**Background**

A supplier of assembly equipment sells to workshops that glue small electronic parts. Its customers lay parts loose on a table and dispense by hand. It needs a free-standing cabinet workstation: a camera finds the parts, and a three-axis gantry carries a glue valve over them. The maker is a sheet-metal and machining shop.

**Goals**

- Cover 410 x 300 mm in plan with 100 mm of vertical travel, and reach glue points 5 to 90 mm above the table.
- Carry 5 kg at the needle, at 800 mm/s in plan and 300 mm/s vertically.
- Return to a point within 0.05 mm on each axis.
- See the whole field in one picture, and measure part height anywhere in it.
- Let a seated operator load through an opening at least 600 mm wide, onto a table no higher than 800 mm.
- House the PC, 21.5 inch monitor (VESA 100), keyboard, electrics and a 2 litre glue pot.

**Constraints**

- At most 1,000 mm wide, 1,250 mm deep, 2,000 mm high and 400 kg. Pallet-truck forks 85 mm high must pass underneath.
- The table carries 300 N of work and fixtures. Workshop floors are uneven.
- Supply: 220 V through an IEC C20 inlet, about 700 W; air at up to 6 bar through 8 mm tube.
- One stop button halts the motion and vents the air. The head must not drop when power fails.
- A leak of the full pot stays contained.
- 100 machines a year, with a build cost aim of €6,500 each.
- The maker's mill travels 650 mm. It has no surface grinder, and there is no budget for moulds or press tools.

The designer's answer:

**What the brief asks of the machine**

Three cases set the sizes: 5 kg at the needle at full reach, a stop from 800 mm/s, and an uneven floor under a precise table. I estimate the moving masses, payload included, at 20 kg on X, 15 kg on Y and 6.6 kg on Z.

**Keeping the parts still and the camera's view clear**

1. *The table stands still.* A table moving in Y would shift loose parts. At a friction coefficient of 0.3 it needs 0.8² / (2 x 0.3 x 9.81) = 0.11 m to reach speed, at each end of a 300 mm stroke.

2. *Y is a ram that draws back through the rear wall.* A bridge over the table would need two parallel tracks, one at each side, aligned to each other by hand on every machine. So X lies behind the field, its carriage carries the ram, and Z hangs on the ram's front. With the ram back, the line of sight to the field's rear edge passes in front of the head. The price is an overhang, and depth behind the wall: at its buffer the Y motor stops 10 mm short of the tower's back.

3. *The camera hangs in the canopy.* A 2/3 inch imager behind a 12 mm lens should see about 608 x 509 mm of the table, which holds the field with margin on every side. At 90 mm above the table a 16 mm lens would see only about 409 mm in width and lose some 6 mm at the left edge; 12 mm gives 409 x 16 / 12 = 545 mm there, with pixels a third coarser.

**A flat table on a welded frame**

4. *Granite, bought to drawing.* A steel table 674 mm wide won't fit the mill, and there is no grinder. The bed is 674 x 635 x 70 mm and 88 kg, with its top at 710 mm. A 65 mm granite riser of 20 kg lifts the X axis.

5. *Three pads under the bed.* Three points always sit, so an uneven floor can't twist the stone through the frame. The front pad bears on the middle of a 50 x 50 x 3 mm tube. About 1,100 N over a 750 mm span gives roughly 40 N/mm² at the section weakened by the bolt holes, against 235 for S235.

**Axes: screws, motors and the overhanging ram**

6. *X and Y use 16 x 20 mm ball screws.* At 800 mm/s they turn at 2,400 rpm, within the motors' 3,000. A 10 mm lead would need 4,800. Z uses 12 x 10 mm and turns at 1,800 rpm.

| Axis | Motor | Thrust, rated / peak | Main demand |
|---|---|---|---|
| X | 400 W, 1.27 N m | 359 / 1,077 N | 20 kg x 16 m/s² = 320 N |
| Y | 200 W, 0.64 N m | 181 / 543 N | 15 kg x 16 m/s² = 240 N |
| Z | 200 W, 0.64 N m | 362 / 1,086 N | 6.6 kg x 9.81 = 65 N |

   At 16 m/s² X or Y reaches full speed in 20 mm; the rotors and screws add to these forces. With them, X as well as Y is likely to work above its rating while it accelerates, so the heating of both on short, fast moves needs a test.

7. *Z has a brake.* The load turns the screw with 65 N x 10 mm / 2π = 0.10 N m. The brake holds 1.5 N m.

8. *The ram is an aluminium channel, 110 mm wide and 47.5 mm high.* At full reach the needle is 437 mm ahead of the front guide blocks. With a second moment of about 390,000 mm⁴, the payload bends the ram 49 x 437² x (437 + 100) / (3 x 70,000 x 390,000) = 0.06 mm. This sag repeats, so it goes into the height calibration. The payload puts 49 x 537 / 100 = 263 N on the front pair of blocks.

9. *Extrusions for X base, X cover and ram.* Milling the X base from solid would turn about two thirds of the block into chips. The base is 588 mm long and the ram 500, so rail seats, datum ribs and ends are milled in one set-up within the mill's travel.

10. *Motor flange and bearing seat share one housing.* They are bored from opposite sides, and a double-disc coupling takes up to 0.15 mm of offset. X and Y share screw size, coupling, bearings and cap, which serves the cost aim.

11. *Room to stop.* On X and Y the limit sensor trips 1 mm past the stroke and the rubber buffer is met at 14 mm. I estimate stops within 10.2 mm on X and 13.4 mm on Y, so Y has little in hand. On Z the sensor trips at 0.5 mm and the buffer is met at 2 mm, so a stop from 300 mm/s needs 0.3² / (2 x 0.0015) = 30 m/s².

**Glue, air and the stop circuit**

12. *A kerb is welded round the pot.* Inside it is 287 x 257 mm and 40 mm high. Less the 140 mm pot, that holds 2.3 litres; 257 mm square would hold 2.0, brim-full and only with the machine level. The pot stands on four weld studs, as screws would need holes through the floor.

13. *The stop button opens a two-channel safety relay.* At once the drives brake, the Z brake sets, the glue valve shuts and the air vents. After 0.2 s the drives lose torque and two contactors in series drop out.

14. *Cables and hoses run unbroken through two drag chains.* The X chain lies behind the module and the Y chain beside the ram. The glue hose has no joint from pot to valve. A cleat on the carriage grips the bundle between the chains.

**Bought parts**

Granite, motors, drives, screws, guides, bearings, chains, PC, monitor, camera, switchgear, valves, locks and drawer slides are catalogue goods or bought to drawing.

**Making 100 a year without moulds or press tools**

- Frame: S235 tube and flat bar, sawn, drilled and welded.
- Panels, doors, desk, tower and canopy: DC01 sheet, mostly 1.5 and 2 mm, laser-cut, bent where needed, powder-coated.
- Housings, carriage, saddle, Z plate, Z foot, Z slide and caps: 6061-T6, milled and anodised.
- X base, X cover and ram: 6063-T6 extrusions, machined and anodised.
- Diffuser: laser-cut acrylic. Buffers: cut from rubber sheet.
- Interface and LED boards: FR4.

**Assembly and service**

1. Weld and coat the base, then fit the feet.
2. Bolt the bed to its three pads, then the riser and the X axis.
3. Build ram, saddle and Z unit on the bench. Dowel the saddle to the carriage; one loose dowel hole leaves room to set Y square to X.
4. Add chains and head. Run the ram forward, lower the welded tower over it and bolt it from below.
5. Fit monitor, regulators, lights, camera and roof.
6. Install backplate, PC and pot, and draw in cables and hoses.
7. Hang drawer, doors and covers. Test earth and stop circuit, then calibrate.

The X motor and X cover come out through a hatch in the tower's right side. The base's side and rear covers and the tower's back each hang on two pegs once unscrewed, so one person can remove them.

**Check against the brief**

| Target | Verdict |
|---|---|
| Field 410 x 300 x 100 mm | Met: the strokes are 410, 300 and 100 mm between the limit sensors |
| Glue points 5 to 90 mm high | Met: the needle travels from 104.5 down to 4.5 mm above the table |
| 5 kg at 800 / 800 / 300 mm/s | Screw speeds and peak thrusts suffice; heating of X and Y and stopping of all three axes to be tested |
| Repeat within 0.05 mm | To be tested; 0.02 expected |
| Whole field in one picture | To be tested; by the sums the picture is about 608 x 509 mm at table height and 545 x 455 mm for points 90 mm up |
| Height measured anywhere | Met: one sensor rides 62 mm left of the needle and can't reach the right-hand 62 mm; a second, 62 mm right of the needle, covers that strip. The Y chain tray and its hoses end far enough back to leave it 5 mm when the ram is drawn back to its buffer |
| Seated loading, opening and table height | Opening and height met: 680 mm and 710 mm; missed for sitting close, as the desk's underside at 508 mm leaves no room for the knees; making room would cost the drawer and much of the cabinet below, so will a high stool at the desk's edge do for the buyer? A trial must first show that a sitter reaches the field's far edge, 445 mm behind the desk's front |
| Equipment housed, VESA 100 | Met: PC, pot and electrics sit in the base and the keyboard in the drawer; the monitor, 496 mm wide, hangs in the 680 mm opening on a bracket with holes 100 mm apart |
| Size | Met: 876 mm over the feet, about 1,106 deep over fittings, 1,800 high |
| 400 kg | Met by estimate: 330 kg |
| Forks 85 mm high | Met: rails 105 mm and foot plates 93 mm above the floor |
| 300 N on the table | Met: the beam calculation includes it at the front edge; at a front corner it lies outside the three pads and lifts the far rear one by 300 x 0.85 = 255 N at most, against about 10,000 N of clamping from its M10 bolt at 20 N m |
| Uneven floors | Met by levelling feet, which can raise each corner by up to 35 mm, and three pads |
| 220 V, about 700 W; air at 6 bar | Fittings suit; power to be tested |
| Stop, and no drop | Provided; timing to be tested |
| Leak contained | Met: 2 litres stand 34 mm deep behind the 40 mm kerb, which allows for a machine 1.5° out of level, even toward a corner, and the floor inside has no holes |
| €6,500 | Not costed; served by shared axis parts, bent sheet and bought granite. A priced parts list, with labour and the three extrusion dies, has to be drawn up before release |
| Maker's limits | Met: longest machined part 612 mm, no moulds or press tools; the three extrusions do need dies |

One weakness lies outside these targets: the front opening has no guard or light curtain. That needs a risk assessment before anyone works at the machine. Clear side panels and a front door must enclose the head's whole reach, with an interlock that halts all three axes while the door is open; each loading then takes a door movement. At its buffer the head stands some 40 mm in front of the canopy, so where the door hangs has still to be worked out.

**Open front: still in the model**

The model that follows has no guard yet. Its release waits for the guard, the priced parts list, the trial of the stool and the buyer's answer on it.

design.py (build123d, millimetres) builds the pieces and their assembly, and ends with product, the parts list, where each made piece names the folder of its shop programs. Its other words: bodies: what moves as one, the first standing still; joins: how the copies of a body hold; joints: a tree, each at 0 in the pose drawn; after: joints that move first; holds_by: the pair that keeps a setting, or hand, or load; stops: copies that meet at the end of a range; loops: pins that close a linkage; couples: gears, screws, belts and cables; cables: drawn only; order: each copy with the way it comes from, and how far; show: about six seconds of the product at work; along: threaded on before the wire is fixed; carries: the load of its use; yearly: how many are made in a year; spec: the ratings, loads, sizes and flows of such a product; drives: what moves each axis; tools: tool points with their payload; unit: two parts of one bought reducer or screw. Part 1 of 6:

FILE: design.py
"""Cabinet XYZ gantry workstation: a vision-guided glue dispenser on a granite bed."""

import math
from functools import cache

from build123d import *


# ---------------------------------------------------------------- Sizes: cabinet
WIDTH, HEIGHT, CORNER_R = 850, 1800, 35
SIDE = WIDTH / 2
DESK_Y, BASE_Y, CANOPY_Y = -490, -310, -340  # front faces; the columns' face is y = 0
REAR_Y = 610
SKIN, PLATE, STOUT = 1.5, 2, 3  # gauges of steel sheet
FRAME_Z, DESK_Z, DECK_Z, TABLE_Z, SOFFIT_Z = 105, 508, 635, 710, 1595
TUBE, TUBE_WALL, TUBE_R = 50, 3, 4
INNER = SIDE - TUBE
POST_X, POST_YS = SIDE - TUBE / 2, (BASE_Y + TUBE / 2, REAR_Y - TUBE / 2)
MID_Y, BAY = (BASE_Y + REAR_Y) / 2, REAR_Y - BASE_Y - 2 * TUBE
FRAME_TOP, SILL_Z, LINTEL_Z = DECK_Z - PLATE, FRAME_Z + TUBE, 480
BAY_H = FRAME_TOP - TUBE - SILL_Z
BAY_Z, FLOOR_Z = SILL_Z + BAY_H / 2, SILL_Z + PLATE
FLOOR_LAP = 8
FOOT_PLATE, FOOT_PLATE_T, FOOT_D, FOOT_THREAD = 94, 12, 76, 16
REAR_FOOT_IN = 12  # the rear feet stay inside the cabinet's depth
BAR_T, BAR_W, WIDE_BAR = 5, 20, 40  # flat bar
CHEEK_W, CHEEK_H, KNEE_Y, SLOPE = 85, TABLE_Z - DECK_Z, -330, 6.5
OPENING = SIDE - CHEEK_W
BUTTON_X, BUTTON_RUNS, STOP_RUN = 46, (20, 57, 94, 131), 40  # across the cheek, and down its slope
BUTTON_D, STOP_D = 16, 22  # IEC 60947-5-1 mounting holes
BEZEL_H = 4
CHEEK_HATCH = (346, 412, DESK_Y + 12, KNEE_Y - 2)
GROMMET_D, GROMMETS = 60, {"signal": (-300, 372), "video": (-338, 472), "motor": (335, 452)}

DOOR_GAP, HINGE_GAP, DOOR_T, DOOR_LIFT = 3, 4, 20, 2  # the corner at the hinge swings 2.7 toward the post
DOOR_W, DOOR_H, DOOR_Z = INNER - HINGE_GAP - DOOR_GAP / 2, LINTEL_Z - SILL_Z - 2 * DOOR_LIFT - 1, SILL_Z + DOOR_LIFT
HINGE, HINGE_R, HINGE_H, PIN_D, PIN_BORE, PIN_L, BUSH_D = 16, 2, 30, 6, 6.1, 40, 8
PIVOT = SKIN + HINGE / 2
PIVOT_X, PIVOT_Y, DOOR_SWING = INNER - HINGE_GAP - PIVOT, BASE_Y + PIVOT, 100
STAY_EYE, STAY_POST, STAY_W, SLEEVE, STAY_PLAY = (-80, 1.5), (190, -257), 15, (5.2, 7, 5), 0.4  # the eye from the pivot, the post in the floor
LOCK_X, LOCK_Z, LOCK_W, LOCK_H, LOCK_THREAD, LOCK_WELL = 47, 355, 28, 92, 16, (-9, 9, -68, -20)
CAM_AT, CAM_T, CAM_L, CAM_SQUARE, SPINDLE_D = DOOR_T + BAR_T + 0.6, 3, 45, 7, 10
CAM_KNEE, CAM_RAMP = 32, 15  # the tip is bent back so many degrees, and draws the door in by 3.5
DRAWER_W, DRAWER_H, DRAWER_Z, DRAWER_GAP = 580, 52, 560, 2
TRAY_W, TRAY_D, TRAY_H, DRAWER_TRAVEL = 540, 258, 38, 200
SLIDE_T, SLIDE_H, SLIDE_L, SLIDE_HOLES, TRAY_HOLES = 12.7, 35, 250, (35, 227), (60, 188)
RUNNER_X, RUNNER_T, DRAWER_Y = TRAY_W / 2 + SLIDE_T, 4, DESK_Y + PLATE
PULL_W, PULL_H, PULL_END, PULL_HOLE = 108, 36, 8, (104, 32)

COVER_GAP, COVER_LIP, COVER_HOLES, STRIP_L = 3, 14, (-170, 0, 170), 380
PEG, PEG_HOLE, PEG_Z, BACK_PEG_Z = (6, 10, 2.5), (13, 11), 130, 400  # neck, head, neck length: an unscrewed cover hangs on two until it is lifted
PEG_LIFT = (PEG_HOLE[1] - PEG[0]) / 2
GRIP_HOLE, REAR_GRIP, BACK_GRIPS = (90, 30), (-65, 40), [(-250, 60), (250, 60)]
FAN_Y, FAN, FAN_T, FAN_PITCH = 385, 120, 25, 105
RECESS_Y, INLET_X0 = REAR_Y - 36, 220  # the base's rear is set in behind the frame
INLET_X, MAINS_Z, ISOLATOR_Z, AIR_Z = 305, 380, 520, 280
MAINS_PITCH, FILTER_PITCH, FILTER_GRIP, AIR_PORT_D, AIR_PORT_L = 42, 30, 34, 14, 18
DUMP, DUMP_X, DUMP_PITCH = (26, 36, 76), 255, 44
HATCH, HATCH_COVER, HATCH_PITCH, DESK_HATCH = (84, 130), (120, 146), 104, (355, -400)  # under each cheek and beside the X motor

REVEAL, HEADER_Z, PANEL_Z, WALL_Y = 80, 1540, 1050, 290
TOWER_H, REAR_RETURN = SOFFIT_Z - DECK_Z, 35
WINDOW_W, WINDOW_ZS, WINDOW_R = 696, (857, 955), 12
WALL_GROMMET = (GROMMETS["motor"][0], 732)
WALL_SCREW_XS, WALL_SCREW_ZS = (-351, 0, 351), (845, 970, 1035)
TOWER_FEET, TOWER_FOOT_L, TOWER_FOOT_T, TOWER_FOOT_PITCH, TOWER_ACCESS = (50, 505), 90, 8, 60, 16
TOWER_BOLTS = [y + s * TOWER_FOOT_PITCH / 2 for y in TOWER_FEET for s in (-1, 1)]
BRIDGE, BRIDGE_HEIGHTS, DUCT_X, DUCT_ZS = (48, 64, 15), (820, 1010), 398, (790, 1040)  # cables climb the tower's sides
BACK_X, BACK_HOLES = SIDE - 20, (-440, 0, 440)
MONITOR_W, MONITOR_H, MONITOR_Z, MONITOR_Y, MONITOR_T = 496, 296, 1345, 72, 43
SCREEN, SCREEN_RISE, BEZEL_LAP = (468, 256), 6, 1.5
READOUT = (25, 14)
VESA = 100  # VESA MIS-D 100
AIR_X, GAUGE_ZS, KNOB_DROP, GAUGE_HOLE, REGULATOR_THREAD = -294, (1468, 1332), 68, (38, 24), 24

ARM, ARM_WALL, ARM_R, ARM_YS = 30, 2, 3, (CANOPY_Y + CORNER_R, REAR_Y - SKIN)  # canopy frame
ARM_X, ARM_Z, TIE_YS = SIDE - SKIN - ARM / 2, SOFFIT_Z + SKIN, (15, REAR_Y - 25)
ROOF_Z, LIGHT_Z = HEIGHT - 4, ARM_Z + ARM
CAMERA_Y, CAMERA_Z, CAMERA, LENS_D = -177, 1620, 29, 30
CAMERA_L, C_MOUNT = 42, 25.4  # C-mount, 1-32 UN
DIFFUSER_W, DIFFUSER_D, DIFFUSER_T = 706, 280, 3
ARM_HOLES, ROOF_XS, ROOF_YS = (CAMERA_Y - 95, CAMERA_Y + 95), (-380, 0, 380), (-280, 135, 550)
DIFFUSER_HOLES = [(x, y) for x in (-340, 340) for y in (-115, 115)] + [(0, -115), (0, 115)]
LED_BOARD, LED_HOLES, LED_X, LED_PLUG, LED_GROMMET_D = (280, 200), (130, 0, 90), 180, (-128, -70), 20
PCB, STANDOFF = 1.6, 10
CAMERA_HOLES, CAMERA_FOOT = [(-10, 32), (10, 32)], [(-12, 42), (12, 42)]

# ---------------------------------------------------------------- Sizes: granite
BED_W, BED_YS, BED_T, PAD_D = 674, (-350, 285), 70, 50
BED_Z = TABLE_Z - BED_T
BEAM_YS, BED_BOLT_X, BOLT_ACCESS = (-200, 225), 250, 22
BED_BOLTS = [(0, BEAM_YS[0]), (-BED_BOLT_X, BEAM_YS[1]), (BED_BOLT_X, BEAM_YS[1])]  # three points, so that the frame can't twist the stone
TABLE_INSERT, TABLE_INSERT_AT = (18, 10), (0, -330)
RISER_H = 65
RISER_D, RISER_GRIP, RISER_BOLTS = 156, 50, [(x, y) for x in (-180, 180) for y in (-45, 45)]

# ---------------------------------------------------------------- Sizes: parts that the axes share
FLANGE, PILOT_D, MOTOR_PCD, SHAFT_D, SHAFT_L, FLANGE_T = 60, 50, 70, 14, 30, 8  # 60 mm servo flange
MOTOR_L = {"X": 92, "Y": 70, "Z": 100}
COUPLING_D, COUPLING_AT, COUPLING_L = 32, 16, 32  # all "at" run from the motor's face along the screw
JOURNAL_AT, LOCKNUT_AT, WALL_AT, BEARING_AT = 34, 49, 53, 57
CAP, CAP_T, CAP_SPIGOT, CAP_GAP, CAP_PLAY, CAP_PITCH = 38, 4.5, 1.5, 0.5, 0.2, 28
HOUSING_WALL, HOUSING_FLOOR, HOUSING_HOLES = 12, 18, [(u, s) for u in (-19, 19) for s in (22, 43)]
HOUSING_DOWELS, DATUM_H, RIB_H, RIB_W = [(-19, 32.5), (19, 32.5)], 1.5, 2.5, 4.5  # rails are pressed against a milled shoulder or rib while they are screwed down
TRIP, OVERRUN, BUFFER_T = 1, 14, 10  # past the stroke: the limit sensor, then the buffer. From full speed with the payload X stops within 10.2, Y within 13.4
LARGE = dict(d=16, lead=20, journal=10, bearing=(12, 28, 8), tail=(10, 26, 8), nut=(28, 45), flange=(48, 40, 10), pcd=38, bolt=5, buffer=(CAP, 18, BUFFER_T))
SMALL = dict(d=12, lead=10, journal=6, bearing=(8, 22, 7), tail=(6, 15, 5), nut=(24, 40), flange=(40, 30, 8), pcd=32, bolt=4, buffer=(22, 14, 4))
NUT_BLOCK_WS, NUT_BLOCK_L, NUT_BLOCK_CROWN, NUT_BLOCK_LEG = {"X": 50, "Y": 60}, 35, 20, 10
NUT_BLOCK_HOLES = {axis: [(u * (w - NUT_BLOCK_LEG) / 2, s) for u in (-1, 1) for s in (8, 22)] for axis, w in NUT_BLOCK_WS.items()}
NIPPLE_L = 5
RAIL15 = dict(rail=(15, 12.5), pitch=60, bolt=4, seat=7.2, bore=7.5, block=(34, 57, 24), skirt=4.5, holes=26, depth=6)  # EG 15
RAIL12 = dict(rail=(12, 8), pitch=25, bolt=3, seat=3.5, bore=6, block=(27, 45, 13), skirt=3, holes=20, depth=3.5)  # MGN 12 H
SENSOR_PITCH, SENSOR_SLOT, SENSOR_REACH, FLAG_L = 19, 7, 13, 30
CHAIN_W, CHAIN_H, CHAIN_PITCH, CHAIN_HOLES = 34, 22, 20, [(-8, -7), (-8, 7)]
CHAIN_WALL, FLAG_PITCH, HANGER_PITCH = 2, 14, 28
DOWEL_D, DOWEL_L, DOWEL_PRESS, DOWEL_PLAY, LEAD_IN = 4, 12, 0.02, 0.4, 0.5
DOWEL_BLIND = 8
PILOT_L, PLUG_H, PLUG_X = 3, 16, 10
COUPLING_SCREWS, COUPLING_SEAT = [(11, 5.5), (11, COUPLING_L - 5.5)], 4

# ---------------------------------------------------------------- Sizes: X axis (heights from the riser's top)
X_Y, X_Z, X_HOME, X_STROKE = 142, TABLE_Z + RISER_H, -210, 410
X_HALF, X_W, X_WALL, X_WALL_H, X_FLOOR, X_SEAT, X_CHANNEL = 294, 144, 9, 51, 8, 12, 56
X_AXIS, X_GAUGE, X_RAIL_L, X_BLOCK_PITCH = 33, 88, 580, 66
X_GROOVES = ((14, 1.5, 0.8), (38, 3, 2))  # height, width, depth
X_END_T, X_MOTOR_T, X_END_H, X_COVER_W, X_COVER_T = 12, 16, 64, 118, 4
X_END_RELIEF = 0.5  # end plate and drive housing clear the riser, so that only the base locates them
X_END_HOLES = [(s * u, w) for s in (-1, 1) for u, w in ((58, 6), (67, 45))]
X_END_DOWELS, X_FOOT_W, X_FOOT_SEAT = [(-44, 6), (44, 6)], 50, 70
X_FRONT_HOLE_Z = 55
X_COVER_U, X_PADS, X_PAD = 45, [(-44, 50), (44, 50)], (30, 24)
X_BOLTS = [(x, u) for x in (-250, -20, 210) for u in (-18, 18)]
X_MOTOR_X, X_END_GRIP = X_HALF + X_MOTOR_T, 7
MOTOR_HATCH = (X_Y, X_Z + X_AXIS)
CARRIAGE_L, EAR_W, EAR_TOP = 150, 10, 72
BRIDGE_ZS = (53.5, 63)  # the underside clears the ball nut's flange by 0.5
BRIDGE_XS, EAR_UNDER = (-60, 70), X_END_H + 1  # the ears overhang the bridge, and pass over the end plates
X_NUT_X = -40  # flange seat, from the carriage's middle
SADDLE_BOLTS = [(x, u) for x in (-70, 70) for u in (-67, 67)]
SADDLE_DOWELS = [(0, -67), (0, 67)]
X_FLAG_X, X_SENSOR_W, X_HANGER_X = -43, 24, 30
X_SENSOR_XS = [X_HOME + X_FLAG_X + d for d in (-FLAG_L / 2 - TRIP, FLAG_L / 2, FLAG_L / 2 + TRIP + X_STROKE)]
X_CHAIN_Y, X_CHAIN_END, X_CHAIN_TOP, X_TROUGH_L, X_TROUGH_W = 252, 150, 836, 600, 56
X_TROUGH_HOLES = [(-285, 0), (285, 0)]

# ---------------------------------------------------------------- Sizes: Y axis (x from the ram's middle)
Y_STROKE, Y_GAUGE, Y_BLOCK_YS, Y_RAIL_L = 300, 95, (92, 192), 495
SADDLE_XS, SADDLE_YS, SADDLE_T, SADDLE_GRIP = (-80, 96), (66, 220), 12, 5
SADDLE_Z = X_Z + EAR_TOP
SADDLE_TOP = SADDLE_Z + SADDLE_T
Y_RISE = 32  # screw above the saddle
Y_AXIS = SADDLE_TOP + Y_RISE
RAM_Y, RAM_L, RAM_W, RAM_WALL, RAM_CEILING, RAM_TOP = 42, 500, 110, 5, 31, 37  # heights from the screw
RAM_SOLE, RAM_FOOT, RAM_MOUTH = RAIL15["block"][2] - Y_RISE, 11, 70
RAM_SEAT, SEAT_STOCK = (64, 112), 0.5  # the drive housing's seat in the ceiling
RAM_BOLTS = [(x, z) for x in (-47, 47) for z in (-2.5, 31)]
RAM_DOWELS = [(-39, -2.5), (39, -2.5)]
Y_NUT_Y = SADDLE_YS[0] + 2 + LARGE["flange"][2]
Y_MOTOR_Y = Y_NUT_Y + NUT_BLOCK_L + Y_STROKE + OVERRUN + BUFFER_T + CAP_T + CAP_SPIGOT + 2 * LARGE["bearing"][2] + BEARING_AT
Y_PAD, Y_PAD_PITCH = (34, 10), 72
GUTTER_W, GUTTER_T, GUTTER_DROP, GUTTER_H, GUTTER_TAB, GUTTER_PITCH, GUTTER_SCREW_Z = 36, 1, 27.5, 7.5, 16, 16, -36
Y_FLAG_Y, Y_SENSOR_Z, MARGIN_X = 142, 15, 74
Y_SENSOR_YS = [Y_FLAG_Y + d for d in (-FLAG_L / 2 - TRIP, FLAG_L / 2, FLAG_L / 2 + TRIP + Y_STROKE)]
Y_TRAY_XS, Y_TRAY_YS, Y_TRAY_LIP = (66, 100, 166), (-12, 107, 214), 15  # at the buffer it keeps 25 from the column for a finger, ISO 13854
Y_TRAY_HOLES, SHELF_H, SHELF_Y = [(88, 100), (88, 190)], 54, 5
Y_CHAIN_X, Y_CHAIN_END, Y_CHAIN_START, Y_CHAIN_TOP = 83, 22, 80, 1031
CLEAT_AT, CLEAT, CLEAT_PITCH, BUNDLE, BUNDLE_RISE = (136, 195), (46, 24, 35), 37, (26.4, 12.4), 10  # a split block that grips cables and hoses
HUB_Y, HUB, HUB_PITCH = 150, (30, 80, 16), 70

# ---------------------------------------------------------------- Sizes: Z axis and head
Z_STROKE, Z_TRIP, Z_OVERRUN, Z_GAUGE, Z_RAIL_L, Z_BLOCK_Z = 100, 0.5, 2, 72, 165, 984
Z_W, Z_PLATE_T, Z_BOTTOM, Z_MOTOR_Z, Z_STAND = 106, 12, 849, 1090, 30
Z_FACE = RAM_Y - Z_PLATE_T
Z_Y = Z_FACE - Z_STAND
Z_FOOT_W, Z_FOOT_T, Z_FOOT_NOSE, Z_FOOT_PITCH, Z_FOOT_DOWEL_PITCH = 39, 12, 13, 28, 12
Z_NUT_Z = Z_BOTTOM + Z_FOOT_T + SMALL["buffer"][2] + Z_STROKE + Z_OVERRUN + SMALL["flange"][2]
Z_SLIDE_W, Z_SLIDE_YS, Z_SLIDE_ZS, Z_NOTCH = 108, (-20, Z_STAND + DATUM_H - RAIL12["block"][2]), (954, 1007), 42
Z_BLADE_ZS, Z_SENSOR_Y, Z_FLAG_HOLES = (1005.5, 1013.5), RAM_Y - 4, [(-8, 1002), (4, 1002)]
Z_SENSOR_ZS = Z_BLADE_ZS[1] + Z_TRIP, Z_BLADE_ZS[0] - Z_STROKE - Z_TRIP  # both limits stay dark up to the buffers; the upper is also home
Z_COVER_ZS, Z_COVER_Y, Z_COVER_T, Z_COVER_HOLES = (1016, 1127), -34, 1, (1038, 1078)
Z_HANGER_HOLES = [(8, 985), (24, 985)]
HEAD_T, HEAD_ZS, HEAD_WAIST, HEAD_SCREWS = 8, (852, 913, 1012), 82, [(x, z) for x in (-40, 40) for z in (962, 997)]
HEAD_Y = Z_Y + Z_SLIDE_YS[0] - HEAD_T
CLAMP_W, CLAMP_D, CLAMP_H, CLAMP_Z, CLAMP_PITCH, CLAMP_GAP = 58, 17, 14, 962, 42, 4
VALVE_D, VALVE_Y, NEEDLE_Z = 24, HEAD_Y - CLAMP_D, 814.5  # the tip clears the table with the buffer squeezed; the valve slides up 20 in its clamp for tall work
LUER_Z, VALVE_PORTS, VALVE_PORT_X = 847, (928, 917, 882), 21  # air to shut, air to open, glue
Z_SLIDE_GRIP, Z_PLATE_GRIP = 17, 5
HOSE_X, HOSE_Y, TIE_ZS, HOSE_CROWNS = -31, -46, (1020, 1095), (1180, 1170, 1158, 1163)
SOLENOID, SOLENOID_Z, SOLENOID_PITCH = (52, 10, 31), 986, 40
EYE, EYE_Z, EYE_BEAM = (44, 20, 30), 898, 6  # laser height sensor; its beam lies at its inner end, abreast of the needle
EYE_PITCH, EYE_FOOT_ZS = 16, (922, 940)

# ---------------------------------------------------------------- Sizes: electrics and air
PANEL_X, PANEL_W, PANEL_H, PANEL_Y = -65, 560, 392, BEAM_YS[1] + TUBE / 2 + BAR_T
PANEL_FACE, PANEL_PITCH = PANEL_Y + PLATE, (520, 370)
DRIVE, DRIVE_XS, DRIVE_Z, DRIVE_PITCH = (40, 150, 150), {"X": 150, "Y": 90, "Z": 30}, 470, 162
DRIVE_PLUG_H = 10
DRIVE_PLUGS = {"mains": (-9, -55), "motor": (-9, 38), "encoder": (9, 10), "command": (9, -25), "stop": (9, 45)}
DIN_X, DIN_Z, DIN_L, DIN_PITCH = -105, 255, 420, 380  # IEC 60715 rail, 35 x 7.5
ON_RAIL = {"Breaker": (57, 36, 82, 70), "Terminal block": (3, 62, 56, 48), "Contactor": (-56, 45, 78, 86),  # x, width, height, depth
           "Safety relay": (-144, 23, 100, 112), "Power supply": (-192, 40, 125, 114), "Light controller": (-255, 45, 90, 70)}
CONTACTORS = 0, -48  # two in series
MAINS_FILTER, MAINS_FILTER_X, MAINS_FILTER_PITCH = (50, 40, 84), 145, 96
BOARD, BOARD_PITCH, BOARD_X, BOARD_Z = (160, 100), (150, 90), -190, 480
BOARD_HOLES = [(a * BOARD_PITCH[0] / 2, b * BOARD_PITCH[1] / 2) for a in (-1, 0, 1) for b in (-1, 1)]
BOARD_PLUGS = {"supply": (-58, -40), "fan 1": (-40, -41), "fan 2": (-28, -41), "light": (-14, -41), "safety": (12, -41), "card": (46, -39),
               "X sensor 1": (-63, 41), "X sensor 2": (-50, 41), "X sensor 3": (-37, 41), "gauge 1": (-24, 41), "gauge 2": (-11, 41), "head": (28, 41),
               "left buttons": (-72, 18), "right button": (60, 41)}
COMPUTER, COMPUTER_AT, COMPUTER_PITCH = (250, 300, 170), (190, -25), (270, 240)
POT_D, POT_H, POT_AT, POT_PITCH, POT_PORTS = 140, 220, (-200, -50), 122, 50
KERB, KERB_X, KERB_H = (290, 260), POT_AT[0] + 15, 40  # it holds 2.3 litres, the pot 2
POT_Z = FLOOR_Z + 1.5  # the pot stands on the flanges of its weld studs
DOOR_EARTH_Z, FRONT_EARTH, STUD_L, LUG_T, LUG_L = 60, (330, -215), 15, 1.5, 14
EARTH_BAR, EARTH_BAR_AT, EARTH_BAR_FOOT, EARTH_WAYS, WAY_PITCH = (170, 12, 14), (150, 500), 4, 12, 12  # between its studs, width, height
COVER_EARTH, TOWER_EARTH, WALL_EARTH = (-280, 500, 225), (330, 690), (-260, 680)
X_EARTH_X, SADDLE_EARTH_X, RAM_EARTH = 270, 86, (-37, 72)
EARTH_STUDS = [spot for s in (-1, 1) for spot in ((EARTH_BAR_AT[0] + s * EARTH_BAR[0] / 2, EARTH_BAR_AT[1]), (s * FRONT_EARTH[0], FRONT_EARTH[1]))]

PITCH = {3: 0.5, 4: 0.7, 5: 0.8, 6: 1, 8: 1.25, 10: 1.5, 16: 2}  # ISO 261 coarse
CLEAR = {3: 3.4, 4: 4.5, 5: 5.5, 6: 6.6, 8: 9, 10: 11}  # ISO 273 medium
LOOSE = {3: 3.6, 4: 5.5, 5: 6.5, 6: 8, 10: 12}  # for holes that meet a weldment
CLINCH = {3: (4.2, 6.3, 1.5), 4: (5.4, 7.9, 2)}  # self-clinching nuts: hole, body, height
RIVET_NUT = {4: (6, 11, 6)}  # flush rivet nuts: hole, length, thread
CIRCLIP = {6: (0.7, 8.3, 5.7, 0.8), 10: (1, 13.5, 9.6, 1.1)}  # DIN 471: thickness and outside, the groove's diameter and width
WASHER = {6: (6.4, 12, 1.6), 10: (10.5, 20, 2)}  # ISO 7089
COUNTERBORE = {3: 6, 4: 7.5, 5: 9.5, 6: 11, 10: 22}
CAP_HEAD = {3: (5.5, 2.5), 4: (7, 3), 5: (8.5, 4), 6: (10, 5), 10: (16, 8)}  # ISO 4762: head, key
BUTTON_HEAD = {3: (5.7, 2), 4: (7.6, 2.5), 5: (9.5, 3)}  # ISO 7380: head, key

# ---------------------------------------------------------------- Features
# A sketch for "x" is drawn in (y, z), for "y" in (x, z), for "z" in (x, y).
PLANES = {"x": Plane.YZ, "y": Plane.XZ, "z": Plane.XY}
RIGHT, LEFT, BACK, FRONT, UP, DOWN = (1, 0, 0), (-1, 0, 0), (0, 1, 0), (0, -1, 0), (0, 0, 1), (0, 0, -1)
WAYS = {"x": RIGHT, "y": BACK, "z": UP}
CUT, CENTRE, BOTH = Mode.SUBTRACT, [(0, 0)], (-1, 1)


def point(axis, spot, level):
    """A sketch's point at a level along its axis."""
    return {"x": (level, *spot), "y": (spot[0], level, spot[1]), "z": (*spot, level)}[axis]


def about(w, h, u=0, v=0):
    """The bounds of a rectangle about its middle."""
    return u - w / 2, u + w / 2, v - h / 2, v + h / 2


def grid(du, dv, u=0, v=0):
    """The corners of a rectangular pattern; a pair if one pitch is 0."""
    return sorted({(u + a * du / 2, v + b * dv / 2) for a in BOTH for b in BOTH})


def circle_of_four(pcd, u=0, v=0):
    return grid(pcd / math.sqrt(2), pcd / math.sqrt(2), u, v)


def mirrored(half):
    """A symmetric outline from its right half."""
    return [*half, *[(-p[0], *p[1:]) for p in reversed(half)]]


def below(spots, z):
    """Heights, as seen from an origin at z."""
    return [(u, v - z, *radius) for u, v, *radius in spots]


def push(sketch, axis, start, end, mode):
    extrude(Pos(point(axis, (0, 0), start)) * (PLANES[axis] * sketch), amount=end - start, dir=WAYS[axis], mode=mode)


def pad(axis, bounds, start, end, r=0, at=CENTRE, mode=Mode.ADD):
    """Extrudes a rectangle, or a pattern of them."""
    u0, u1, v0, v1 = bounds
    with BuildSketch(mode=Mode.PRIVATE) as s:
        with Locations(*[(u + (u0 + u1) / 2, v + (v0 + v1) / 2) for u, v in at]):
            w, h = abs(u1 - u0), abs(v1 - v0)
            if 2 * r > min(w, h) - 0.001:
                SlotOverall(max(w, h), min(w, h), rotation=90 * (h > w))
            elif r:
                RectangleRounded(w, h, r)
            else:
                Rectangle(w, h)
    push(s.sketch, axis, start, end, mode)


def pocket(axis, bounds, start, end, r=0, at=CENTRE):
    pad(axis, bounds, start, end, r, at, CUT)


def boss(axis, at, d, start, end, mode=Mode.ADD):
    with BuildSketch(mode=Mode.PRIVATE) as s:
        with Locations(*at):
            Circle(d / 2)
    push(s.sketch, axis, start, end, mode)


def holes(axis, at, d, start, end):
    boss(axis, at, d, start, end, CUT)


def tapped(axis, at, d, face, depth):
    """Blind threads, with the tap drill three pitches deeper. The sign of depth is the way in."""
    holes(axis, at, d - PITCH[d], face, face + depth + math.copysign(3 * PITCH[d], depth))
    holes(axis, at, d, face, face + depth)


def counterbored(axis, at, d, face, seat, end):
    holes(axis, at, CLEAR[d], face, end)
    holes(axis, at, COUNTERBORE[d], face, seat)


def dowel_seats(axis, at, face, depth):
    """Holes that grip half of a dowel, drilled on to a depth. The sign of depth is the way in."""
    holes(axis, at, DOWEL_D - 0.4, face, face + depth)
    holes(axis, at, DOWEL_D - DOWEL_PRESS, face, face + math.copysign(DOWEL_L / 2, depth))


def hexagon(flats, start, end, mode=Mode.ADD):
    with BuildSketch(mode=Mode.PRIVATE) as s:
        RegularPolygon(flats / 2, 6, major_radius=False)
    push(s.sketch, "z", start, end, mode)


def outline(corners):
    """A sketch through corners (u, v) or (u, v, radius)."""
    with BuildSketch(mode=Mode.PRIVATE) as s:
        Polygon(*[c[:2] for c in corners], align=None)
        for u, v, r in (c for c in corners if len(c) > 2):
            fillet(s.vertices().sort_by_distance((u, v, 0))[0], r)
    return s.sketch


def profile(axis, corners, start, end, mode=Mode.ADD):
    push(outline(corners), axis, start, end, mode)


def turned(corners, mode=Mode.ADD):
    """Revolves an outline of (radius, z) about z."""
    revolve(Plane.XZ * outline(corners), Axis.Z, mode=mode)


def fold(axis, path, t, start, end):
    """Sheet of thickness t to the left of a path; bends have an inside radius of t, or the corner's third number."""
    spots = [Vector(p[:2]) for p in path]
    lefts = [Vector(0, 0, 1).cross(b - a).normalized() for a, b in zip(spots, spots[1:])]
    near, far = [], []
    for corner, spot, a, b in zip(path, spots, [lefts[0], *lefts], [*lefts, lefts[-1]]):
        across, turn, r = spot + (a + b) * (t / (1 + a.dot(b))), a.cross(b).Z, (*corner, t)[2]
        radii = ((), ()) if abs(turn) < 1e-9 else ((r + t,), (r,)) if turn > 0 else ((r,), (r + t,))
        near.append((spot.X, spot.Y, *radii[0]))
        far.append((across.X, across.Y, *radii[1]))
    profile(axis, near + far[::-1], start, end)


def tube(axis, start, end, size=TUBE, wall=TUBE_WALL, r=TUBE_R):
    pad(axis, about(size, size), start, end, r)
    pocket(axis, about(size - 2 * wall, size - 2 * wall), start, end, r - wall)


def vents(axis, u, v, columns, rows, start, end):
    pocket(axis, about(42, 5), start, end, 2.5, [(u + 50 * (i - (columns - 1) / 2), v + 11 * (k - (rows - 1) / 2)) for i in range(columns) for k in range(rows)])


def hatch(axis, spot, start, end):
    """A service opening that is long in y, with holes for its cover's nuts on both sides."""
    turn = -1 if axis == "x" else 1
    pocket(axis, about(*HATCH[::turn], *spot), start, end, 6)
    holes(axis, grid(*(HATCH_PITCH, 0)[::turn], *spot), CLINCH[4][0], start, end)


def rail_holes(guide, length):
    count = round(length / guide["pitch"])
    return [guide["pitch"] * (k - (count - 1) / 2) for k in range(count)]


def cheek_slope(side):
    """The sloping face of a cheek, at the knee and on the line of the buttons."""
    return Pos(side * BUTTON_X, KNEE_Y, CHEEK_H) * Rot(SLOPE, 0, 0)


def bearing_end(screw):
    """How far the inner end of a screw's bearing pair lies from the motor's face."""
    return BEARING_AT + 2 * screw["bearing"][2]


def led_holes():
    return [(x, s * LED_HOLES[2]) for x in (-LED_HOLES[0], LED_HOLES[1], LED_HOLES[0]) for s in BOTH]


# ---------------------------------------------------------------- Base weldment
@cache
def make_post():
    with BuildPart() as p:
        tube("z", 0, FRAME_TOP - FRAME_Z)
    return p.part


@cache
def make_cross_rail():
    with BuildPart() as p:
        tube("x", -INNER, INNER)
    return p.part


@cache
def make_door_rail():
    with BuildPart() as p:
        tube("x", -INNER, INNER)
        holes("z", grid(2 * PIVOT_X, 0, 0, PIVOT - TUBE / 2), BUSH_D, 0, TUBE / 2)
    return p.part


@cache
def make_side_rail():
    with BuildPart() as p:
        tube("y", -BAY / 2, BAY / 2)
    return p.part


@cache
def make_top_rail():
    with BuildPart() as p:
        tube("y", -BAY / 2, BAY / 2)
        holes("z", [(0, y - MID_Y) for y in TOWER_BOLTS], LOOSE[6], 0, TUBE / 2)
        holes("z", [(0, y - MID_Y) for y in TOWER_BOLTS], TOWER_ACCESS, -TUBE / 2, 0)  # lets bolt and washer through
    return p.part


@cache
def make_bed_beam():
    with BuildPart() as p:
        tube("x", -INNER, INNER)
        holes("z", [(x, 0) for x, _ in BED_BOLTS], LOOSE[10], 0, TUBE / 2)
        holes("z", [(x, 0) for x, _ in BED_BOLTS], BOLT_ACCESS, -TUBE / 2, 0)  # lets bolt and washer through
    return p.part


def foot_plate(inset):
    edge = TUBE / 2 - 1
    with BuildPart() as p:
        pad("z", (edge - FOOT_PLATE, edge, edge - FOOT_PLATE, edge), -FOOT_PLATE_T, 0, 3)
        holes("z", [(-inset, -inset)], FOOT_THREAD, -FOOT_PLATE_T, 0)
    return p.part


@cache
def make_front_foot_plate():
    return foot_plate(0)


@cache
def make_rear_foot_plate():
    return foot_plate(REAR_FOOT_IN)


FLOOR_HOLES, POT_STUDS, STAY_POSTS = grid(*COMPUTER_PITCH, *COMPUTER_AT), grid(POT_PITCH, POT_PITCH, *POT_AT), grid(2 * STAY_POST[0], 0, 0, STAY_POST[1])


@cache
def make_cabinet_floor():
    with BuildPart() as p:
        pad("z", about(2 * (INNER + FLOOR_LAP), BAY + 2 * FLOOR_LAP), 0, PLATE)
        pocket("z", about(TUBE + 2, TUBE + 2), 0, PLATE, at=grid(2 * POST_X, BAY + TUBE))
        holes("z", [(x, y - MID_Y) for x, y in FLOOR_HOLES], CLINCH[4][0], 0, PLATE)
        holes("z", [(x, y - MID_Y) for x, y in EARTH_STUDS + STAY_POSTS], 5, 0, PLATE)
    return p.part


@cache
def make_pot_kerb():  # two are seal-welded to the floor as a basin round the glue pot
    w, d = KERB[0] / 2, KERB[1] / 2
    with BuildPart() as p:
        fold("z", [(-w, d), (-w, -d), (w - SKIN, -d)], SKIN, 0, KERB_H)
    return p.part


@cache
def make_mullion():
    with BuildPart() as p:
        pad("z", about(WIDE_BAR, BAR_T), 0, LINTEL_Z - SILL_Z)
    return p.part


@cache
def make_panel_upright():
    with BuildPart() as p:
        pad("z", about(WIDE_BAR, BAR_T), FLOOR_Z - BAY_Z, BAY_H / 2 + TUBE - 10)
        holes("y", grid(0, PANEL_PITCH[1]), 5, -BAR_T, BAR_T)
    return p.part


@cache
def make_cover_strip():
    with BuildPart() as p:
        pad("z", about(BAR_W, BAR_T), -STRIP_L / 2, STRIP_L / 2)
        holes("y", [(2, z) for z in (*COVER_HOLES, -PEG_Z, PEG_Z)], 4, -BAR_T, BAR_T)
    return p.part


@cache
def make_inlet_panel():
    with BuildPart() as p:
        pad("y", (INLET_X0 - INLET_X, INNER - INLET_X, -BAY_H / 2, BAY_H / 2), -PLATE, 0)
        holes("y", [(INLET_X0 + 10 - INLET_X, z) for z in (*COVER_HOLES, PEG_Z)], CLINCH[4][0], -PLATE, 0)
        pocket("y", about(32, 25, 0, MAINS_Z - BAY_Z), -PLATE, 0, 2)  # IEC 60320 C20
        holes("y", grid(MAINS_PITCH, 0, 0, MAINS_Z - BAY_Z), CLINCH[3][0], -PLATE, 0)
        holes("y", [(0, ISOLATOR_Z - BAY_Z)], STOP_D + 0.3, -PLATE, 0)
        holes("y", [(0, AIR_Z - BAY_Z)], AIR_PORT_D + 2, -PLATE, 0)
        holes("y", grid(FILTER_PITCH, 0, 0, AIR_Z - BAY_Z), CLINCH[4][0], -PLATE, 0)
        holes("y", grid(0, DUMP_PITCH, DUMP_X - INLET_X, AIR_Z - BAY_Z), CLEAR[4], -PLATE, 0)
    return p.part


def front_rounded(half, front, rear, r):
    return mirrored([(half, front, r), (half, rear)])


@cache
def make_deck():
    with BuildPart() as p:
        profile("z", front_rounded(SIDE, DESK_Y, REAR_Y, CORNER_R), -PLATE, 0)
        x0, x1, y0, y1 = CHEEK_HATCH
        for s in BOTH:
            pocket("z", (s * x0, s * x1, y0, y1), -PLATE, 0, 22)
        holes("z", GROMMETS.values(), GROMMET_D, -PLATE, 0)
        holes("z", BED_BOLTS, LOOSE[10] + 2, -PLATE, 0)
        holes("z", [(s * POST_X, y) for s in BOTH for y in TOWER_BOLTS], LOOSE[6] + 1, -PLATE, 0)
    return p.part


def band(front, rear, height):
    fold("z", [(-SIDE, rear), (-SIDE, front, CORNER_R - SKIN), (SIDE, front, CORNER_R - SKIN), (SIDE, rear)], SKIN, 0, height)


@cache
def make_desk_band():
    with BuildPart() as p:
        band(0, BASE_Y - DESK_Y, FRAME_TOP - DESK_Z)
        pocket("y", about(DRAWER_W + 2 * DRAWER_GAP, DRAWER_H + 2 * DRAWER_GAP, 0, DRAWER_Z - DESK_Z), 0, SKIN, 2)
    return p.part


@cache
def make_desk_floor():
    with BuildPart() as p:
        profile("z", front_rounded(SIDE - SKIN, SKIN, BASE_Y - DESK_Y, CORNER_R - 1), 0, SKIN)
        for s in BOTH:
            hatch("z", (s * DESK_HATCH[0], DESK_HATCH[1] - DESK_Y), 0, SKIN)
    return p.part


@cache
def make_drawer_runner():  # a gusset under the deck, with a tail between the front rails
    with BuildPart() as p:
        root, low, high = BASE_Y - DRAWER_Y, LINTEL_Z + TUBE - DRAWER_Z, TRAY_H / 2 + 1
        bottom, top = DESK_Z + SKIN - DRAWER_Z, FRAME_TOP - DRAWER_Z
        profile("x", [(0, bottom), (root, bottom), (root, low), (SLIDE_L, low, 3), (SLIDE_L, high, 3), (root, high), (root, top), (0, top)], -RUNNER_T / 2, RUNNER_T / 2)
        holes("x", [(y, 0) for y in SLIDE_HOLES], 4, -RUNNER_T, RUNNER_T)
    return p.part


def cheek_wall(side):
    with BuildPart() as p:
        fold("z", [(0, 0), (0, DESK_Y), (CHEEK_W, DESK_Y, CORNER_R - SKIN), (CHEEK_W, 0)], SKIN, 0, CHEEK_H - SKIN)
        split(bisect_by=Plane(cheek_slope(1)).offset(-SKIN), keep=Keep.BOTTOM)
        if side < 0:
            mirror(about=Plane.YZ, mode=Mode.REPLACE)
    return p.part


def make_left_cheek_wall():
    return cheek_wall(-1)


def make_right_cheek_wall():
    return cheek_wall(1)


def cheek_top(side, controls):
    run = (KNEE_Y - DESK_Y) / math.cos(math.radians(SLOPE))
    with BuildPart() as p:
        fold("x", [(0, CHEEK_H), (KNEE_Y, CHEEK_H), (DESK_Y, CHEEK_H - run * math.sin(math.radians(SLOPE)))], SKIN, 0, side * CHEEK_W)
        fillet(p.edges().filter_by(lambda e: e.length < 2 * SKIN).sort_by_distance((side * CHEEK_W, DESK_Y, CHEEK_H))[0], CORNER_R)
        with BuildSketch(Plane(cheek_slope(side))):
            for down, d in controls:
                with Locations((0, -down)):
                    Circle((d + 0.3) / 2)
        extrude(amount=-SKIN, mode=CUT)
    return p.part


def make_left_cheek_top():
    return cheek_top(-1, [(run, BUTTON_D) for run in BUTTON_RUNS])


def make_right_cheek_top():
    return cheek_top(1, [(STOP_RUN, STOP_D), (BUTTON_RUNS[-1], BUTTON_D)])


@cache
def make_bed_pad():
    with BuildPart() as p:
        boss("z", CENTRE, PAD_D, 0, BED_Z - DECK_Z)
        holes("z", CENTRE, CLEAR[10], 0, BED_Z - DECK_Z)
    return p.part


# ---------------------------------------------------------------- Doors, drawer and covers
def door(side):
    """A pan about its hinge line; the top and bottom flanges stop short of the hinge blocks."""
    free, back = PIVOT - DOOR_W, DOOR_T - PIVOT
    with BuildPart() as p:
        fold("z", [(free, back), (free, -PIVOT), (PIVOT, -PIVOT), (PIVOT, back)], SKIN, 0, DOOR_H)
        lips = (free + 2 * SKIN + 4, -HINGE / 2 - 6)
        pocket("y", (lips[0] - SKIN, lips[1] + SKIN, -3 * SKIN, 3 * SKIN), -PIVOT, back, at=[(0, 0), (0, DOOR_H)])  # bend reliefs
        fold("x", [(back, DOOR_H), (-PIVOT, DOOR_H), (-PIVOT, 0), (back, 0)], SKIN, *lips)
        holes("z", [STAY_EYE], 5, 0, SKIN)
        lock = [(LOCK_X - PIVOT_X, LOCK_Z - DOOR_Z)]
        holes("y", lock, LOCK_THREAD + 0.3, -PIVOT, 0)
        pocket("y", LOCK_WELL, -PIVOT, 0, 9, lock)
        if side < 0:
            mirror(about=Plane.YZ, mode=Mode.REPLACE)
    return p.part


def make_left_door():
    return door(-1)


def make_right_door():
    return door(1)


@cache
def make_hinge_block():
    with BuildPart() as p:
        pad("z", about(HINGE, HINGE), -HINGE_H / 2, HINGE_H / 2, HINGE_R)
        holes("z", CENTRE, PIN_BORE, -HINGE_H / 2, HINGE_H / 2)
        holes("y", CENTRE, 4, 0, HINGE / 2)
    return p.part


@cache
def make_lock_cam():  # reaches behind the mullion
    rise = (CAM_L - CAM_KNEE) * math.tan(math.radians(CAM_RAMP))
    with BuildPart() as p:
        fold("z", [(-CAM_L, rise), (-CAM_KNEE, 0), (9, 0)], CAM_T, -9, 9)
        corners = p.edges().filter_by(lambda e: abs(e.length - CAM_T) < 0.01).sort_by(Axis.X)
        fillet(corners[:2] + corners[-2:], 4)
        pocket("y", about(CAM_SQUARE + 0.2, CAM_SQUARE + 0.2), 0, CAM_T)
    return p.part


def stay_span(angle):
    """From the right stay's eye to its post, with the door open so far."""
    return Vector(STAY_POST) - Vector(PIVOT_X, PIVOT_Y) - Vector(STAY_EYE).rotate(Axis.Z, angle)


@cache
def make_door_stay():  # the end of its slot stops the door short of the post
    slot, near, far = SLEEVE[1] + STAY_PLAY, stay_span(0).length - 5, stay_span(DOOR_SWING).length - STAY_PLAY / 2
    with BuildPart() as p:
        pad("z", about(far + STAY_W, STAY_W, far / 2), 0, STOUT, STAY_W / 2)
        holes("z", CENTRE, slot, 0, STOUT)
        pocket("z", about(far - near + slot, slot, (near + far) / 2), 0, STOUT, slot / 2)
    return p.part


@cache
def make_hatch_cover():
    with BuildPart() as p:
        pad("z", about(*HATCH_COVER), 0, SKIN, 8)
        holes("z", grid(HATCH_PITCH, 0), CLEAR[4], 0, SKIN)
    return p.part


def make_drawer_front():
    with BuildPart() as p:
        pad("y", about(DRAWER_W, DRAWER_H), -PLATE, 0, 1)
        pocket("y", about(*PULL_HOLE), -PLATE, 0)
    return p.part


def make_drawer_tray():
    w, h = TRAY_W / 2, TRAY_H / 2
    with BuildPart() as p:
        fold("y", [(-w, h), (-w, -h), (w, -h), (w, h)], SKIN, 0, TRAY_D - 3 * SKIN)
        fold("x", [(0, -h), (TRAY_D, -h), (TRAY_D, h)], SKIN, 3 * SKIN - w, w - 3 * SKIN)
        holes("x", [(y, 0) for y in TRAY_HOLES], CLEAR[4], -w, w)
    return p.part


def cover(x0, x1, height):
    """A panel that faces +y, stiffened by a lip at the top and the bottom."""
    h = height / 2 - COVER_GAP
    fold("x", [(-COVER_LIP, -h), (0, -h), (0, h), (-COVER_LIP, h)], SKIN, x0, x1)


SIDE_COVER_HOLES = [(s * (BAY / 2 - BAR_W / 2 - 2), z) for s in BOTH for z in COVER_HOLES]
REAR_COVER_HOLES = [(x, z) for x in (BAR_W / 2 + 2 - INNER, INLET_X0 + 10) for z in COVER_HOLES]
SIDE_PEGS, REAR_PEGS = ([(x, PEG_Z) for x, z in spots if not z] for spots in (SIDE_COVER_HOLES, REAR_COVER_HOLES))
BACK_PEGS = grid(2 * BACK_X, 0, 0, BACK_PEG_Z)


def hung(pegs, grips):
    """The holes by which a cover hangs, and those for its grips."""
    pocket("y", about(*PEG_HOLE), -SKIN, 0, 3, [(x, z - math.copysign(PEG_LIFT, z)) for x, z in pegs])
    pocket("y", about(*GRIP_HOLE), -SKIN, 0, 1, grips)


@cache
def make_side_cover():
    with BuildPart() as p:
        cover(COVER_GAP - BAY / 2, BAY / 2 - COVER_GAP, BAY_H)
        holes("y", SIDE_COVER_HOLES, LOOSE[4], -SKIN, 0)
        holes("y", grid(FAN_PITCH, FAN_PITCH, FAN_Y - MID_Y), CLEAR[4], -SKIN, 0)
        vents("y", FAN_Y - MID_Y, 0, 2, 9, -SKIN, 0)
        hung([(x, s * z) for x, z in SIDE_PEGS for s in BOTH], CENTRE)  # it fits either way up
    return p.part


def make_rear_cover():
    with BuildPart() as p:
        cover(COVER_GAP - INNER, INLET_X0 - COVER_GAP, BAY_H - 2 * PLATE)
        pad("y", (INLET_X0 - COVER_GAP, INLET_X0 + BAR_W, -STRIP_L / 2, STRIP_L / 2), -SKIN, 0)  # laps the inlet panel
        holes("y", REAR_COVER_HOLES, LOOSE[4], -SKIN, 0)
        vents("y", PANEL_X, 120, 6, 4, -SKIN, 0)
        hung(REAR_PEGS, [REAR_GRIP])
    return p.part


CASE_HOLES = [h for x in DRIVE_XS.values() for h in grid(0, DRIVE_PITCH, x, DRIVE_Z)] + grid(0, MAINS_FILTER_PITCH, MAINS_FILTER_X, DIN_Z)
DIN_HOLES = grid(DIN_PITCH, 0, DIN_X, DIN_Z)


def make_backplate():
    with BuildPart() as p:
        pad("y", about(PANEL_W, PANEL_H), 0, PLATE, 5)
        holes("y", grid(*PANEL_PITCH), LOOSE[5], 0, PLATE)
        holes("y", [(x - PANEL_X, z - BAY_Z) for x, z in CASE_HOLES + DIN_HOLES], CLINCH[4][0], 0, PLATE)
        holes("y", [(BOARD_X - PANEL_X + x, BOARD_Z - BAY_Z + z) for x, z in BOARD_HOLES], 4.2, 0, PLATE)
    return p.part


def make_interface_board():
    with BuildPart() as p:
        pad("z", about(*BOARD), 0, PCB)
        holes("z", BOARD_HOLES, 3.2, 0, PCB)
    return p.part


# ---------------------------------------------------------------- Tower and canopy
def tower_side(side):
    """Reveal, column face, side wall and rear return in one sheet."""
    with BuildPart() as p:
        fold("z", [(0, REVEAL + SKIN), (0, 0), (CHEEK_W, 0), (CHEEK_W, REAR_Y), (CHEEK_W - REAR_RETURN, REAR_Y)], SKIN, 0, TOWER_H)
        holes("y", [(BACK_X - OPENING, TOWER_H / 2 + z) for z in (*BACK_HOLES, BACK_PEG_Z)], CLINCH[4][0], REAR_Y - SKIN, REAR_Y)
        if side < 0:
            mirror(about=Plane.YZ, mode=Mode.REPLACE)
        else:
            hatch("x", (MOTOR_HATCH[0], MOTOR_HATCH[1] - DECK_Z), CHEEK_W - SKIN, CHEEK_W)  # the X motor and the X cover come out here
    return p.part


def make_left_tower_side():
    return tower_side(-1)


def make_right_tower_side():
    return tower_side(1)


def make_monitor_panel():
    """Header, recessed panel and the ceiling of the work space, about the monitor's height."""
    top, header, bottom = (z - MONITOR_Z for z in (SOFFIT_Z, HEADER_Z, PANEL_Z))
    with BuildPart() as p:
        fold("x", [(0, top), (0, header), (REVEAL, header), (REVEAL, bottom), (WALL_Y + 10, bottom)], SKIN, -OPENING, OPENING)
        pad("z", (SKIN - SIDE, SIDE - SKIN, REVEAL + 10, WALL_Y + 10), bottom, bottom + SKIN)
        pocket("y", about(MONITOR_W - 10, MONITOR_H - 10), REVEAL, REVEAL + SKIN, 3)
        pocket("y", about(*GAUGE_HOLE), REVEAL, REVEAL + SKIN, at=[(AIR_X, z - MONITOR_Z) for z in GAUGE_ZS])
        holes("y", [(AIR_X, z - KNOB_DROP - MONITOR_Z) for z in GAUGE_ZS], REGULATOR_THREAD + 0.5, REVEAL, REVEAL + SKIN)
    return p.part


def make_monitor_bracket():
    depth, h = MONITOR_Y + MONITOR_T - REVEAL - SKIN, MONITOR_H / 2 + 5
    with BuildPart() as p:
        fold("x", [(0, h + 25), (0, h), (depth, h), (depth, -h), (0, -h), (0, -h - 25)], PLATE, -VESA / 2 - 15, VESA / 2 + 15)
        holes("y", grid(VESA, VESA), CLEAR[4], depth, depth + PLATE)
    return p.part


def make_rear_wall():
    with BuildPart() as p:
        pad("y", (SKIN + 1 - SIDE, SIDE - SKIN - 1, 1, PANEL_Z - DECK_Z - 1), 0, SKIN)
        pocket("y", (-WINDOW_W / 2, WINDOW_W / 2, *(z - DECK_Z for z in WINDOW_ZS)), 0, SKIN, WINDOW_R)
        holes("y", [(x, z - DECK_Z) for x in WALL_SCREW_XS for z in WALL_SCREW_ZS], LOOSE[5], 0, SKIN)
        holes("y", [(WALL_GROMMET[0], WALL_GROMMET[1] - DECK_Z)], GROMMET_D, 0, SKIN)
    return p.part


@cache
def make_wall_bar():
    with BuildPart() as p:
        pad("x", about(BAR_T, BAR_W), SKIN - SIDE, SIDE - SKIN)
        holes("y", [(x, 0) for x in WALL_SCREW_XS], 5, -BAR_T, BAR_T)
    return p.part


@cache
def make_tower_foot():
    with BuildPart() as p:
        edge = SIDE - SKIN - POST_X
        pad("y", (edge - WIDE_BAR, edge, 0, TOWER_FOOT_T), -TOWER_FOOT_L / 2, TOWER_FOOT_L / 2)
        holes("z", grid(0, TOWER_FOOT_PITCH), 6, 0, TOWER_FOOT_T)
    return p.part


@cache
def make_cable_bridge():  # keeps the cables out of the ram's way; they are tied to it
    depth, w, h = BRIDGE[0], BRIDGE[1] / 2, BRIDGE[2] / 2
    with BuildPart() as p:
        fold("z", [(0, w + 14), (0, w), (depth, w), (depth, -w), (0, -w), (0, -w - 14)], SKIN, -h, h)
    return p.part

def make_tower_back():
    with BuildPart() as p:
        lip = SIDE - REAR_RETURN - COVER_GAP
        cover(-lip, lip, TOWER_H)
        pad("y", about(WIDTH - 8, TOWER_H - 16), -SKIN, 0)
        holes("y", [(s * BACK_X, z) for s in BOTH for z in BACK_HOLES], LOOSE[4], -SKIN, 0)
        vents("y", 0, 380, 6, 4, -SKIN, 0)
        hung(BACK_PEGS, BACK_GRIPS)
    return p.part


def make_soffit():
    with BuildPart() as p:
        profile("z", front_rounded(SIDE - SKIN, CANOPY_Y + SKIN, REAR_Y - SKIN, CORNER_R - 1), 0, SKIN)
        pocket("z", about(DIFFUSER_W + 5, DIFFUSER_D + 5, 0, CAMERA_Y), 0, SKIN, 3)
        holes("z", [GROMMETS["video"]], GROMMET_D, 0, SKIN)
    return p.part


def make_canopy_band():
    with BuildPart() as p:
        band(CANOPY_Y, REAR_Y, HEIGHT - SOFFIT_Z)
    return p.part


def make_canopy_back():
    with BuildPart() as p:
        pad("y", (SKIN - SIDE, SIDE - SKIN, 0, HEIGHT - SOFFIT_Z), -SKIN, 0)
        vents("y", 0, 110, 6, 3, -SKIN, 0)
    return p.part


@cache
def make_canopy_arm():
    with BuildPart() as p:
        tube("y", *ARM_YS, ARM, ARM_WALL, ARM_R)
        holes("z", [(0, y) for y in ARM_HOLES], RIVET_NUT[4][0], 0, ARM / 2)
    return p.part


@cache
def make_canopy_tie():
    with BuildPart() as p:
        tube("x", ARM / 2 - ARM_X, ARM_X - ARM / 2, ARM, ARM_WALL, ARM_R)
    return p.part


@cache
def make_roof_bar():
    with BuildPart() as p:
        tube("x", SKIN - SIDE, SIDE - SKIN, ARM, ARM_WALL, ARM_R)
        holes("z", [(x, 0) for x in ROOF_XS], RIVET_NUT[4][0], 0, ARM / 2)
    return p.part


def make_roof():
    with BuildPart() as p:
        profile("z", front_rounded(SIDE - 3, CANOPY_Y + 3, REAR_Y - 3, CORNER_R - 3), 0, SKIN)
        holes("z", [(x, y) for x in ROOF_XS for y in ROOF_YS], LOOSE[4], 0, SKIN)
    return p.part


def make_light_tray():
    d = DIFFUSER_D / 2 - 5
    with BuildPart() as p:
        fold("x", [(-d, 25), (-d, 0), (d, 0), (d, 25)], SKIN, -ARM_X - 10, ARM_X + 10)
        pocket("z", about(CAMERA + 9, CAMERA + 9), 0, SKIN, 3)
        holes("z", [(s * ARM_X, y - CAMERA_Y) for s in BOTH for y in ARM_HOLES], LOOSE[4], 0, SKIN)
        holes("z", DIFFUSER_HOLES, CLEAR[4], 0, SKIN)
        holes("z", CAMERA_FOOT, CLINCH[4][0], 0, SKIN)
        for s in BOTH:
            holes("z", [(s * LED_X + x, y) for x, y in led_holes()], 4.2, 0, SKIN)
            holes("z", [(s * (LED_X + LED_PLUG[0]), -s * LED_PLUG[1])], LED_GROMMET_D, 0, SKIN)
    return p.part


@cache
def make_led_board():
    with BuildPart() as p:
        pad("z", about(*LED_BOARD), 0, PCB)
        holes("z", led_holes(), 3.2, 0, PCB)
    return p.part


def make_diffuser():
    with BuildPart() as p:
        pad("z", about(DIFFUSER_W, DIFFUSER_D), -DIFFUSER_T, 0, 2)
        holes("z", CENTRE, LENS_D + 4, -DIFFUSER_T, 0)
        holes("z", DIFFUSER_HOLES, LOOSE[4], -DIFFUSER_T, 0)
    return p.part


def make_camera_bracket():
    rise = CAMERA_Z - LIGHT_Z - SKIN
    with BuildPart() as p:
        fold("x", [(CAMERA / 2, 34), (CAMERA / 2, 0), (54, 0)], PLATE, -20, 20)
        holes("y", [(x, z + rise) for x, z in CAMERA_HOLES], CLEAR[3], CAMERA / 2, CAMERA / 2 + PLATE)
        pocket("z", about(CLEAR[4], 10), 0, PLATE, CLEAR[4] / 2, CAMERA_FOOT)  # slots to centre the field
    return p.part


# ---------------------------------------------------------------- Pieces that the axes share
# These lie along z, which is the screw's axis, and are fixed on their -y side.
def housing_face(screw):
    """How far the face under a bearing cap lies from the motor's."""
    return bearing_end(screw) + CAP_SPIGOT - CAP_GAP
